Hand-over note: folding passenger footrest for a small commuter motorcycle

I visited a spare-parts wholesaler who supplies repair shops. Passenger footrests get bent in falls, and he wants a replacement bracket with a folding footrest. He will take 50,000 a year of each side. This note covers the left side; the right is its mirror image. It is an everyday spare bought on price, so keep it cheap.

**Fit**
- The frame has two M12 flange bolts with 24 mm flanges. The rear bolt sits 85.4 mm behind the front one and 35.9 mm lower.
- The bosses are 22 mm across and stand 6 mm proud of the frame.
- Folded, nothing may stand more than 60 mm out from the boss faces.

**Use**
- The sole needs at least 110 mm of support, 135 to 165 mm below the rear bolt.
- It must carry 650 N at the middle of that support, open or folded, without yielding. Under a foot it must not slope down towards its outer end.
- The passenger folds it with one hand and no tools, with at most 50 N at the tip.
- It must hold both positions against 3 g road shocks, and not rattle.
- The rear wheel is close behind. The heel must be kept off it for at least 140 mm behind the centre of the footrest, against a 200 N shove.
- He asks for no more than 1.3 kg a side.
- It lives outdoors in rain, grit and road salt, from -10 to 40 °C.

**Maker**
A metal-forming and welding shop. Its bender can squeeze the end of a bar flat only to 6.4 mm thick and 31 mm wide.

**Design reasoning**

## What the foot does to the bracket

I put the middle of the tread 82.5 mm from the hinge pin and 110 mm outboard of the hanger's plane. The open footrest then gives:

- at the hinge, 650 N × 82.5 mm = 54 N m
- at the hanger, 650 N × 110 mm = 72 N m, bending both legs out of their plane.

Folded, the hinge sees the same 54 N m, but the load is only 27 mm from the hanger's plane. The open position therefore sizes the hanger.

## Main choices

| Question | Option | Result |
|---|---|---|
| Fold direction | Upwards, on a level pin | The foot's weight acts about the hinge. A stop 16 mm from the pin would take 54 / 0.016 = 3.4 kN at every step. |
| | **Sideways, on an upright pin** | The weight runs along the pin, so the detent only fights shocks. |
| Hanger | 22 × 2 mm tube, ends flattened | The ends are about 33 × 4 mm (Z 88 mm³). At 41 N m that is 466 MPa, over the 355 MPa yield. |
| | 16 mm bar, ends squeezed by the bender | 6.4 × 31 mm leaves Z 119 mm³ across the hole: 343 MPa, no margin. |
| | **16 mm bar, forged eyes** | 271 MPa across the hole, under the 355 MPa yield, but heavy. |
| Holding both positions | Ball and coil spring | Two more pieces, and a pocket that fills with grit. |
| | **The rubber tread as the spring** | Needs one sliding plate. |

## Hanging the hinge from two bolts

The hanger is one bar bent to a U, with an eye on each bolt. The shorter rear leg is stiffer, so I take 41 of the 72 N m there, an estimate to be tested.

- **Eye:** 24 mm wide and 10 mm thick. At the edge of the bolt's flange, 41,000 / 340 = 120 MPa. Across the hole with a slack bolt, 41,000 / 151 = 271 MPa. An 8 mm eye would reach about 420 MPa there.
- **Bar:** 41,000 / 402 = 102 MPa. Stiffness sets its diameter. The clevis leans back 2°, so the open peg starts 2° up. Pin play takes about 0.7° (0.4 mm over some 32 mm) and bending an estimated 0.7°. A 14 mm bar bends (16/14)⁴ = 1.7 times as much and would use up nearly all the rise.

The bar stands 3 mm behind the eyes' seats, within the 6 mm that the bosses allow.

## A hinge that also holds

A folded clevis of 4 mm plate has cheeks 32 mm apart. Between them turns the core, a channel 31 mm high. A gusset closes the clevis's front end, so that the lower cheek does not bend about the back alone.

A detent plate slides on the core and rests on the cheeks' edges, 18.5 mm from the pin in both positions. Between them it must ride over the cheeks' R8 corners, which lift it (18.5 − 8) × 0.414 = 4.3 mm. It squeezes the pad against an end plate on the core's tip.

The pad is 127.5 mm long in a 123 mm room. Pin play leaves 4.3 mm of squeeze, and I estimate 43 N/mm:

- at rest, 4.3 × 43 = 185 N; at mid swing, about 370 N
- to leave the seat, 185 N × 10.5 mm = 1.9 N m
- one g on the 0.45 kg peg, 0.45 × 9.8 × 0.082 = 0.36 N m.

The large squeeze is deliberate: moulding scatter, cold and set all eat into it.

At 90° the heel, which is the core's web carried 16 mm behind the pin, lands on the clevis's back. That is a steel stop. On the way it clears the gusset by 0.6 mm.

The peg must be pressed on its stop in both positions, or it rattles. If the folded flat ran 1.7 mm past the pin's line, only 185 N × 1.7 mm = 0.3 N m would resist an inward shock, and one near 1 g would tap the pad on the guard rod. So both flats end 6 mm short of that line, and the edges fall away beyond. The plate then pushes from one side. It tilts an estimated 4°, which gives back 0.4 mm of squeeze, and 3.9 × 43 = 168 N × 6 mm = 1.0 N m presses the peg home.

## Keeping the heel off the wheel

A hairpin of 10 mm bar is welded to the rear leg. Its tip is 157 mm behind the pin. A 200 N shove there gives 200 × 127.5 mm = 25.5 N m at the roots. With 60 % on the shorter lower arm, that is 15,300 / 98 = 156 MPa. It is also the folded pad's bumper. In the hanger's plane it would stand 2.7 mm clear of the pad, so it is welded on turned 1.2° outward about the rear leg, and meets the pad just as the peg comes home. The end plate's sides lie 2 mm inside the tread's, so that only rubber touches the rod.

## Pieces and processes at 50,000 a year

| Piece | Material | Process | What it asks of the shape |
|---|---|---|---|
| Hanger | S355 bar | Hot forged; both holes drilled in one jig | Parting in the plane of the U, 7° draft, round edges |
| Guard rod | S355 bar | One cold bend, ends notched | One plane; notches to the 16 mm bar |
| Clevis | S355MC, 4 mm | Progressive die | Inside radius of one thickness; holes clear of the bends |
| Gusset | S355MC, 4 mm | Blanked | Rounded square |
| Core | S355MC, 2.5 mm | Progressive die, then drilled | Holes lie 1.4 mm from the bends, so they follow folding |
| End plate | DC01, 2.5 mm | Blanked | Rounded outline |
| Detent plate | S355MC, 2.5 mm | Compound die | Window with room for sliding and zinc |
| Pad | NR/SBR rubber, 65 Shore A | Compression moulded | Straight bore, open grooves |

The welded hanger is powder coated, with the pivot holes masked. Core, end plate and detent plate get 8 µm of passivated zinc.

Bought parts are a clevis pin ISO 2341 B 8 × 60 and a split pin ISO 1234 2 × 40. The clevis is 40 mm high, so the pin stands well above it. The split pin's eye is bent down to the upper cheek to hold the pin up. If the eye gives way, the pin drops until the split pin meets the cheek, and still passes through both cheeks.

## Order of assembly

1. Weld the gusset into the clevis, and the guard rod and clevis to the hanger. Coat.
2. Weld the end plate to the core, inside the channel. Plate with zinc.
3. Slide the pad, then the detent plate, onto the core from the hinge end.
4. Grease the cam edges, window, lower cheek and pin with silicone. Push the core between the cheeks while a fixture holds the detent plate back against about 200 N.
5. Fit the pin from below, then the split pin.

## Against the brief

- **Bolts and bosses:** met. The 13.5 mm holes are 85.4 mm apart lengthwise and 35.9 mm in height.
- **60 mm folded depth:** met, 53 mm.
- **110 mm support:** met, 117 mm between the pad's rounded ends.
- **135 to 165 mm below the rear bolt:** met, 149 to 153 mm along the unloaded open tread.
- **650 N without yielding:** missed for repeated steps. A single step should pass, and is to be tested: the worst worked stress is 271 MPa, and I estimate up to 245 MPa at the weld toes. Weld fatigue is not worked out. A cracked clevis weld would drop the passenger's foot beside the wheel, so these welds must be worked out and tested for repeated steps; thicker plate may be needed, at some weight.
- **No outward slope:** to be tested; 0.6° of rise should remain.
- **50 N at the tip:** missed. I expect 20 to 30 N greased but 40 to 60 N dry. Dry, the peg will not snap home by itself. Rain and grit will strip the grease, so the detent plate needs a facing that slides dry, chosen by test on worn and rusted cheek edges; it adds cost.
- **3 g hold:** to be tested. A new pad should hold 1.9 / 0.36 = 5 g, but a short pad that is cold and has taken a set may hold less than 3 g.
- **No rattle:** missed at 3 g, narrowly. Even with a new pad the peg should lift off its stop at 1.0 / 0.36 = 2.8 g, folded or open. A short pad that is cold and has taken a set presses less firmly; from what shock it rattles is to be tested. Both flats must end further than 6 mm short of the pin's line, by an amount to be settled on such a pad.
- **Heel guard:** reach met, 157 mm against 140. The shove is met in the bar, 156 MPa against 355; its welds are to be tested.
- **1.3 kg:** missed, about 1.6 kg. The solid bar is the cause. A tube with welded-in eyes would save some 0.2 kg, still not enough, and add pieces and welds. Will the wholesaler take 1.6 kg?
- **Rain, grit and salt:** to be tested, as is the pad at -10 and 40 °C. The detent plate will wear the coat off the cam edges, which will rust once the grease is gone; the dry facing must spare the coat or still slide on rust.
- **Low price:** not costed. Forged eyes cost more than squeezed ones, so the price of a side must be worked out before release.
- **50,000 a year:** not shown. The dies and moulds are chosen for it, but their cycle times, above all the pad's cure, and their cost are not worked out. The shop must also say whether it can forge, or buys forgings in as it would the pads.

I have yet to draw the dry facing, the shorter flats and whatever the welds turn out to need in the model that follows. All three hold up its release, and so do the price, the shop's answer on forging and the wholesaler's on the weight.

design.py (build123d, millimetres) builds the pieces and their assembly, and ends with product, the parts list, where each made piece names the folder of its shop programs. Its other words: bodies: what moves as one, the first standing still; joins: how the copies of a body hold; joints: a tree, each at 0 in the pose drawn; holds_by: the pair that keeps a setting, or hand, or load; stops: copies that meet at the end of a range; followers: pushed along until they touch; springs: their two ends; order: each copy with the way it comes from, and how far; show: about six seconds of the product at work; stands: false if it is held, hung or bolted down; mounted: what a wall, door or bench holds; set: formed after fitting; part_of: the larger machine; carries: the load of its use; yearly: how many are made in a year; spec: the ratings, loads, sizes and flows of such a product.

FILE: design.py
"""Folding passenger footrest on a hanger of round bar, drawn folded. The peg swings out toward -y."""
from math import radians, sqrt, tan

from build123d import *


# Clevis pin ISO 2341 B 8 x 60, and its ISO 1234 split pin
pin_d, pin_length, pin_chamfer = 8, 60, 1
head_d, head_t, head_r = 14, 3, 1
cross_d, cross_sink, cross_from_tip = 2, 3.5, 3.5
pivot_d = 8.2
split_d, eye_r, leg_wrap = 1.8, 1.35, 150
tail_y, tail_slope = 6, 45  # how the eye end lies behind the pin

# Clevis, about the pivot
clevis_t, clevis_r, clevis_gap = 4, 4, 32
clevis_back = 16  # pivot to the face that stops the heel, and so the heel's length
clevis_left, clevis_right = 21.5, 12
seat_end = 6  # both detent flats end this far short of the pivot's line, so that the plate presses the peg on its stops
cheek_relief = 3.5  # how far the open position's edge falls away beyond its flat
cam_flat, cam_r, cheek_r = 18.5, 8, 4  # pivot to both detent edges, the corner between them, and the idle corner
rise = 2  # the clevis leans back on the hanger, so that the open peg stays above level under the foot
clevis_h = clevis_gap + 2 * clevis_t
cheek_corners = [(-clevis_left, cheek_relief - cam_flat), (seat_end, -cam_flat), (cam_flat, -cam_flat), (cam_flat, -seat_end),
                 (clevis_right, clevis_back - clevis_r)]

# Gusset: the wall that closes the clevis's left end and ties both cheeks to the back
gusset_play = 0.4  # in the clevis
gusset_lap = 2  # it enters only this far, to clear the heel's swing
gusset_w = clevis_gap - gusset_play

# Core and plates, about the pivot
sheet_t, core_r = 2.5, 2
side_play = 1  # above the core, which rests on the lower cheek
core_h = clevis_gap - side_play
core_w = 20  # depth of the channel
flange_end = clevis_back - clevis_r  # flanges cut back from the heel to clear the clevis's bends
heel_h = core_h - 2 * (core_r + sheet_t)
plate_w, plate_top, plate_bottom, plate_top_r, plate_bottom_r = 36, 35, 25.5, 6, 15
window_play, window_r = 0.5, 1.3  # the plate floats on the pad's end and may tilt without gripping the core

# Pad, about the core's axis; its far side mirrors the near one
pad_room = 123
pad_squeeze = 4.5  # drawn free, longer than its room by more than moulding scatter, cold and set take away
bore_play = 0.2  # the pad slides on the core, so that all its spring reaches the detent plate
tread_w, tread_bottom, tread_top, tread_r = 40, 20, 41, 9
groove_count, groove_pitch, groove_w = 11, 9.5, 4
groove_end, groove_floor, groove_r = 22.5, 33.5, 5
body_w, body_top, body_bottom, body_top_r, body_bottom_r, waist_w = 32, 18, 21.5, 4, 11, 28
collar_w, collar_l, collar_bottom, collar_r = 39, 10.5, 25.5, 15
pad_edge = 3
pad_length = pad_room + pad_squeeze
pad_start = cam_flat + sheet_t
core_end = pad_start + pad_room
pad_middle = (pad_start + core_end) / 2
pivot_z = collar_bottom

# Hanger, about the centre of its bend; angles lean from upright toward +x
bar_d, bend_r = 16, 30
long_lean, long_run, set_angle, long_end = -0.5, 156, 3.5, 46  # each leg ends at its bolt hole
short_lean, short_run = 7, 172.5
seat_top = side_play / 2 + clevis_gap / 2 - clevis_r  # where the clevis's leaning back touches the bend
hanger_at = Vector(-15.5, clevis_back + clevis_t + seat_top * tan(radians(rise)) + bar_d / 2, pivot_z + 27)

# Eyes of the hanger, about the bolt hole
bolt_d, bolt_sink = 13.5, 14  # ISO 273 clearance for the frame's M12 flange bolts
flat_w, flat_r, flat_draft = 24, 1.5, 7
flat_t = 10  # set by the bending of the eyes under the foot on the open peg
tip_w, tip_l, tip_bulge, tip_r = 21.5, 18.5, 1, 2.5
neck_w, neck_l = 13, 35
eye_l = 40  # with a stub of the bar
shoulder_at, shoulder_l, shoulder_d, shoulder_r = 27, 11, 8, 3  # the round bar runs out into the flat

# Guard rod, about the short leg's axis, with z along that leg
rod_d, rod_r, rod_angle = 10, 20, 158
rod_reach = 115.5
rod_toe = 1.2  # turned outward about the short leg, so that the folded pad lies on it
rod_foot = 8  # the lower end stands square on the short leg, this far above the bend

# Motion
swing = 90
cam_lift = (cam_flat - cam_r) * (sqrt(2) - 1)


def lean(angle):
    """Unit vector in the hanger's plane, leaning from upright toward +x."""
    return Vector(0, 0, 1).rotate(Axis.Y, angle)


long_foot, short_foot = lean(long_lean - 90) * bend_r, lean(short_lean + 90) * bend_r
set_start = long_foot + lean(long_lean) * long_run
set_end = set_start + (lean(long_lean - 90) - lean(long_lean - set_angle - 90)) * bend_r
long_way, short_way = lean(long_lean - set_angle), lean(short_lean)
eyes = [Plane(start + way * run, x_dir=way.rotate(Axis.Y, 90), z_dir=(0, -1, 0))
        for start, way, run in ((set_end, long_way, long_end), (short_foot, short_way, short_run))]

pivot = Plane((0, 0, pivot_z)).rotated((-rise, 0, 0))
up, outward = pivot.z_dir, -pivot.y_dir

rod_way = lean(90 - rod_angle)
rod_turn = Vector(rod_reach, 0, rod_r) + lean(180 - rod_angle) * rod_r
rod_run = -rod_turn.X / rod_way.X
rod_top = rod_turn + rod_way * rod_run


def outline(width, top, bottom, top_r, bottom_r):
    """A section of the peg: a rectangle from bottom to top, with two sizes of round corner."""
    with BuildSketch(mode=Mode.PRIVATE) as section:
        with Locations((0, bottom)):
            Rectangle(width, top - bottom, align=(Align.CENTER, Align.MIN))
        for row, radius in ((-1, top_r), (0, bottom_r)):
            if radius:
                fillet(section.vertices().group_by(Axis.Y)[row], radius)
    return section.sketch


def core_outline(grow):
    """The outside of the channel, grown all round; its web is toward -x of the sketch."""
    with BuildSketch(mode=Mode.PRIVATE) as section:
        Rectangle(core_w + 2 * grow, core_h + 2 * grow)
        fillet(section.vertices().group_by(Axis.X)[0], core_r + sheet_t + grow)
    return section.sketch


def hanger_eye():
    """A barrel-shaped flat with its shoulder; the bar joins it from -y."""
    with BuildPart(mode=Mode.PRIVATE) as eye:
        with BuildSketch() as flat:
            with BuildLine():
                side = ThreePointArc((neck_w / 2, -neck_l), (flat_w / 2, 0), (tip_w / 2, tip_l - tip_bulge))
                ThreePointArc(side @ 1, (0, tip_l), (-tip_w / 2, tip_l - tip_bulge))
                mirror(side, Plane.YZ)
                Line(side @ 0, (-neck_w / 2, -neck_l))
            make_face()
            fillet(flat.vertices(), tip_r)
        extrude(amount=flat_t / 2, taper=flat_draft)
        fillet(eye.edges().group_by(Axis.Z)[-1], flat_r)
        mirror(about=Plane.XY)
        with BuildSketch(Plane.ZY.shift_origin((0, -shoulder_at, 0))):
            with BuildLine():
                dome = TangentArc((bar_d / 2, 0), (shoulder_d / 2, shoulder_l), tangent=(0, 1))
                Polyline(dome @ 1, (0, shoulder_l), (0, shoulder_at - eye_l), (bar_d / 2, shoulder_at - eye_l), dome @ 0)
            make_face()
        revolve(axis=Axis.Y)
        fillet(eye.edges().filter_by(lambda e: e.geom_type not in (GeomType.LINE, GeomType.CIRCLE)), shoulder_r)
    return eye.part


def hanger_blank():
    """The hanger before its holes are drilled."""
    ends = [eye.origin - eye.y_dir * eye_l for eye in eyes]
    with BuildPart(mode=Mode.PRIVATE) as blank:
        with BuildLine() as path:
            Line(ends[0], set_end)
            TangentArc(set_start, set_end, tangent=lean(long_lean))
            Line(set_start, long_foot)
            ThreePointArc(long_foot, (0, 0, -bend_r), short_foot)
            Line(short_foot, ends[1])
        with BuildSketch(Plane(ends[0], x_dir=eyes[0].z_dir, z_dir=long_way)):
            Circle(bar_d / 2)
        sweep(path=path.wire())
        add([eye * hanger_eye() for eye in eyes])
    return blank.part


def make_hanger():
    with BuildPart() as hanger:
        add(hanger_blank())
        with Locations(*[eye.offset(flat_t / 2) for eye in eyes]):
            CounterSinkHole(bolt_d / 2, bolt_sink / 2, counter_sink_angle=90)
    return hanger.part


def make_guard_rod():
    with BuildPart() as rod:
        with BuildLine() as path:
            Line((0, 0, 0), (rod_reach, 0, 0))
            TangentArc((rod_reach, 0, 0), rod_turn, tangent=(1, 0, 0))
            Line(rod_turn, rod_top)
        with BuildSketch(Plane.YZ):
            Circle(rod_d / 2)
        sweep(path=path.wire())
        Cylinder(bar_d / 2, 2 * short_run, mode=Mode.SUBTRACT)  # both ends notched to the short leg
    return rod.part


def make_clevis():
    with BuildPart() as clevis:
        with BuildSketch(Plane.YZ.offset(-clevis_left)) as section:
            for grow, mode in ((clevis_t, Mode.ADD), (0, Mode.SUBTRACT)):
                with Locations((-cam_flat, 0)):
                    Rectangle(cam_flat + clevis_back + grow, clevis_gap + 2 * grow, align=(Align.MIN, Align.CENTER), mode=mode)
                fillet([v for v in section.vertices() if abs(v.X - clevis_back - grow) < 0.01], clevis_r + grow)
        extrude(amount=clevis_left + cam_flat)
        with BuildSketch() as cheek:
            Polygon(*cheek_corners, (clevis_right, clevis_h), (-clevis_left, clevis_h), align=None)
            for corner, radius in zip(cheek_corners, (cheek_r, clevis_t, cam_r, clevis_t)):
                fillet(cheek.vertices().sort_by_distance(corner)[0], radius)
        extrude(amount=clevis_h, both=True, mode=Mode.INTERSECT)
        Hole(pivot_d / 2)
    return clevis.part


def make_gusset():
    with BuildPart() as gusset:
        with BuildSketch():
            RectangleRounded(gusset_w, gusset_w, clevis_r)
        extrude(amount=clevis_t)
    return gusset.part


def make_core():
    with BuildPart() as core:
        with BuildSketch(Plane.YZ.offset(-flange_end)) as section:
            add(core_outline(0))
            with Locations((core_w / 2, 0)):
                RectangleRounded(2 * (core_w - sheet_t), core_h - 2 * sheet_t, core_r, mode=Mode.SUBTRACT)
        extrude(amount=flange_end + core_end)
        fillet(core.edges().filter_by(Axis.Z).group_by(Axis.Y)[-1].group_by(Axis.X)[0], core_w / 2)
        with Locations((-flange_end, -core_w / 2, 0)):  # heel
            Box(clevis_back - flange_end, sheet_t, heel_h, align=(Align.MAX, Align.MIN, Align.CENTER))
        Hole(pivot_d / 2)
    return core.part


def make_end_plate():
    with BuildPart() as plate:
        with BuildSketch():
            add(outline(plate_w, plate_top, -plate_bottom, plate_top_r, plate_bottom_r))
        extrude(amount=sheet_t)
    return plate.part


def make_detent_plate():
    with BuildPart() as plate:
        add(make_end_plate())
        with BuildSketch() as window:
            add(core_outline(window_play))
            fillet(window.vertices().group_by(Axis.X)[-1], window_r)
        extrude(amount=sheet_t, mode=Mode.SUBTRACT)
    return plate.part


def make_pad():
    with BuildPart() as pad:
        with BuildSketch(Plane.YZ):
            add(outline(tread_w, tread_top, tread_bottom, tread_r, 0))
        extrude(amount=pad_length / 2, both=True)
        fillet([e for e in pad.edges() if abs(e.center().X) > pad_length / 4 and e.center().Z > tread_bottom + 1], pad_edge)
        with BuildPart(mode=Mode.PRIVATE) as groove:
            with BuildSketch(Plane.YZ):
                add(outline(2 * tread_w, 2 * tread_top, groove_end, 0, 0))
                add(outline(body_w, groove_floor, groove_end, groove_r, 0), mode=Mode.SUBTRACT)
            extrude(amount=groove_w / 2, both=True)
        with GridLocations(groove_pitch, 0, groove_count, 1):
            add(groove.part, mode=Mode.SUBTRACT)
        with BuildPart(mode=Mode.PRIVATE) as collar:
            with BuildSketch(Plane.YZ):
                add(outline(collar_w, tread_bottom, -collar_bottom, 0, collar_r))
            extrude(amount=collar_l, dir=(-1, 0, 0))
            for side in (0, -1):
                fillet(collar.faces().sort_by(Axis.X)[side].edges().sort_by(Axis.Z)[:-1], pad_edge)
        with PolarLocations(pad_length / 2, 2):
            add(collar.part)
        with BuildSketch(Plane.YZ):
            add(outline(body_w, body_top, -body_bottom, body_top_r, body_bottom_r))
            add(outline(waist_w, tread_bottom, 0, 0, 0))
        extrude(amount=pad_length / 2 - collar_l, both=True)
        with BuildSketch(Plane.YZ):
            add(core_outline(bore_play / 2))
        extrude(amount=pad_length / 2, both=True, mode=Mode.SUBTRACT)
    return pad.part


def make_pin():
    """The head bears on z = 0."""
    with BuildPart() as pin:
        with BuildSketch(Plane.XZ) as section:
            Polygon((0, -head_t), (head_d / 2, -head_t), (head_d / 2, 0), (pin_d / 2, 0), (pin_d / 2, pin_length), (0, pin_length), align=None)
            fillet(section.vertices().group_by(Axis.X)[-1], head_r)
            chamfer(section.vertices().sort_by_distance((pin_d / 2, pin_length))[0], pin_chamfer)
        revolve()
        with Locations(Plane.XZ.offset(pin_d / 2) * Pos(0, pin_length - cross_from_tip)):
            CounterSinkHole(cross_d / 2, cross_sink / 2, counter_sink_angle=90)
    return pin.part


def make_split_pin():
    """As fitted, about the cross hole: legs wrapped round the pin, eye bent down on the upper cheek."""
    way = lean(90 + tail_slope)
    drop = pin_length - cross_from_tip - clevis_h - eye_r - split_d / 4
    eye = Vector(0, tail_y, 0) + way * (drop / -way.Z)
    wrap_r = pin_d / 2 + split_d / 3
    with BuildPart() as split_pin:
        with BuildLine() as path:
            FilletPolyline((0, -wrap_r, 0), (0, tail_y, 0), eye - way * eye_r, radius=split_d)
        with BuildSketch(Plane.XZ):  # two half-round wires, drawn as one
            Circle(split_d / 2)
        sweep(path=path.wire())
        with BuildSketch(Plane.YZ.rotated((0, 0, -leg_wrap))):
            with Locations((-wrap_r, 0)):
                Ellipse(split_d / 4, split_d / 2.5)
        revolve(revolution_arc=2 * leg_wrap)
        with Locations(Plane(eye, z_dir=(0, 1, 0))):
            Torus(eye_r, split_d / 4)
    return split_pin.part


if __name__ == "__main__":
    peg_seat = pivot.location
    clevis_seat = peg_seat * Pos(0, 0, side_play / 2)
    pin_seat = clevis_seat * Pos(0, 0, -clevis_h / 2)
    gusset_seat = clevis_seat * Pos(gusset_lap - clevis_left, clevis_back - gusset_w / 2, 0) * Rot(0, -90, 0)
    assembly = Compound(children=[
        Pos(hanger_at) * make_hanger(),  # Hanger-1
        Pos(hanger_at + short_foot + short_way * rod_foot) * Rot(0, short_lean, 0) * Rot(0, 0, -rod_toe) * make_guard_rod(),  # Guard rod-1
        clevis_seat * make_clevis(),  # Clevis-1
        gusset_seat * make_gusset(),  # Gusset-1
        peg_seat * make_core(),  # Core-1
        peg_seat * Plane.YZ.offset(core_end).location * make_end_plate(),  # End plate-1
        peg_seat * Plane.YZ.offset(cam_flat).location * make_detent_plate(),  # Detent plate-1
        peg_seat * Pos(pad_middle, 0, 0) * make_pad(),  # Pad-1
        pin_seat * make_pin(),  # Clevis pin-1
        pin_seat * Pos(0, 0, pin_length - cross_from_tip) * make_split_pin(),  # Split pin-1
    ])

black = "black paint"  # gloss powder coat
yellow = "#d6c064 yellow zinc steel"
foot_load = 650
tread = pivot.origin + up * tread_top
product = {
    "name": "Folding passenger footrest",
    "yearly": 50000,
    "part_of": "motorcycle",
    "stands": False,
    "mounted": ["Hanger-1"],
    "pieces": {
        "Hanger": {"folder": "hanger", "material": "structural steel S355", "finish": black},
        "Guard rod": {"folder": "guard_rod", "material": "structural steel S355", "finish": black},
        # Clevis, gusset, core and detent plate are of cold-forming strip, S355MC
        "Clevis": {"folder": "clevis", "material": "structural steel S355", "finish": black},
        "Gusset": {"folder": "gusset", "material": "structural steel S355", "finish": black},
        "Core": {"folder": "core", "material": "structural steel S355", "finish": yellow},
        "End plate": {"folder": "end_plate", "material": "steel DC01", "finish": yellow},
        "Detent plate": {"folder": "detent_plate", "material": "structural steel S355", "finish": yellow},
        "Pad": {"folder": "pad", "material": "rubber NR", "finish": "black rubber"},  # a weatherproofed NR and SBR blend of 65 Shore A
        "Clevis pin": {"bought": "clevis pin ISO 2341 B 8 x 60", "material": "cold-heading steel C10C", "finish": yellow},
        "Split pin": {"bought": "split pin ISO 1234 2 x 40", "material": "mild steel S235", "finish": "zinc steel", "set": True},
    },
    "bodies": {
        # Pin and split pin are captive but free to turn; they are counted with the hanger
        "hanger": ["Hanger-1", "Guard rod-1", "Clevis-1", "Gusset-1", "Clevis pin-1", "Split pin-1"],
        "peg": ["Core-1", "End plate-1", "Pad-1"],
        "detent": ["Detent plate-1"],
    },
    # MIG welds; the beads are not drawn
    "joins": [
        ["Clevis-1", "Hanger-1", "weld"],  # both flares filled out to the bar's full width
        ["Gusset-1", "Clevis-1", "weld"],  # 3 mm fillets on both sides along each cheek, and outside along the back
        ["Guard rod-1", "Hanger-1", "weld"],  # all round both ends
        ["End plate-1", "Core-1", "weld"],  # inside the channel, clear of the pad
    ],
    "joints": [
        {"name": "swing", "type": "hinge", "on": "hanger", "moves": "peg", "at": [0, 0, pivot_z], "axis": -up,
         "range": [0, swing], "holds_by": ["Detent plate-1", "Clevis-1"]},
        # The plate also tilts up to 6 degrees on the rubber; its window would grip the core only at 12
        {"name": "squeeze", "type": "slide", "on": "peg", "moves": "detent", "at": [cam_flat, 0, pivot_z], "axis": [1, 0, 0], "range": [0, cam_lift]},
    ],
    "followers": [{"joint": "squeeze", "between": ["Detent plate-1", "Clevis-1"], "toward": -1}],
    # The rubber pad is the detent's spring, about 43 N a mm
    "springs": [{"copy": "Pad-1", "from": ["peg", [core_end, 0, pivot_z]], "to": ["detent", [pad_start, 0, pivot_z]]}],
    "stops": [
        {"joint": "swing", "at": swing, "between": ["Core-1", "Clevis-1"]},
        {"joint": "swing", "at": 0, "between": ["Pad-1", "Guard rod-1"]},
    ],
    "order": [
        {"put": ["Hanger-1"]},
        {"put": ["Guard rod-1"], "from": [1, 0, 0], "travel": 30},
        {"group": "bracket", "steps": [
            {"put": ["Clevis-1"]},
            {"put": ["Gusset-1"], "from": [-1, 0, 0], "travel": 20},
        ]},
        {"put": ["@bracket"], "from": outward, "travel": 30},
        {"group": "peg", "steps": [
            {"put": ["Core-1"]},
            {"put": ["End plate-1"], "from": [1, 0, 0], "travel": 20},
            {"put": ["Pad-1"], "from": [-1, 0, 0], "travel": 170},
            {"put": ["Detent plate-1"], "from": [-1, 0, 0], "travel": 50},
        ]},
        # Cam edges, window, lower cheek and pin get silicone grease, which the rubber bears
        # A fixture holds the detent plate back by its face, above and below the cheeks, until the pin is in
        {"put": ["@peg"], "from": outward, "travel": 60},
        {"put": ["Clevis pin-1"], "from": -up, "travel": 70},
        {"put": ["Split pin-1"], "from": -outward, "travel": 30},
    ],
    "show": [
        {"move": {"swing": swing}, "seconds": 2},
        {"move": {"swing": swing}, "seconds": 1.5},
        {"move": {"swing": 0}, "seconds": 2},
    ],
    "carries": [{"on": ["Pad-1"], "newtons": foot_load}],
    "spec": {"size": [220, None, 275], "loads": [
        {"on": "Pad-1", "newtons": foot_load, "way": [0, 0, -1], "at": tread + pivot.x_dir * pad_middle},
        # The position of use: the foot on the middle of the open peg
        {"on": "Core-1", "newtons": foot_load, "way": [0, 0, -1], "at": tread + outward * pad_middle},
    ]},
}
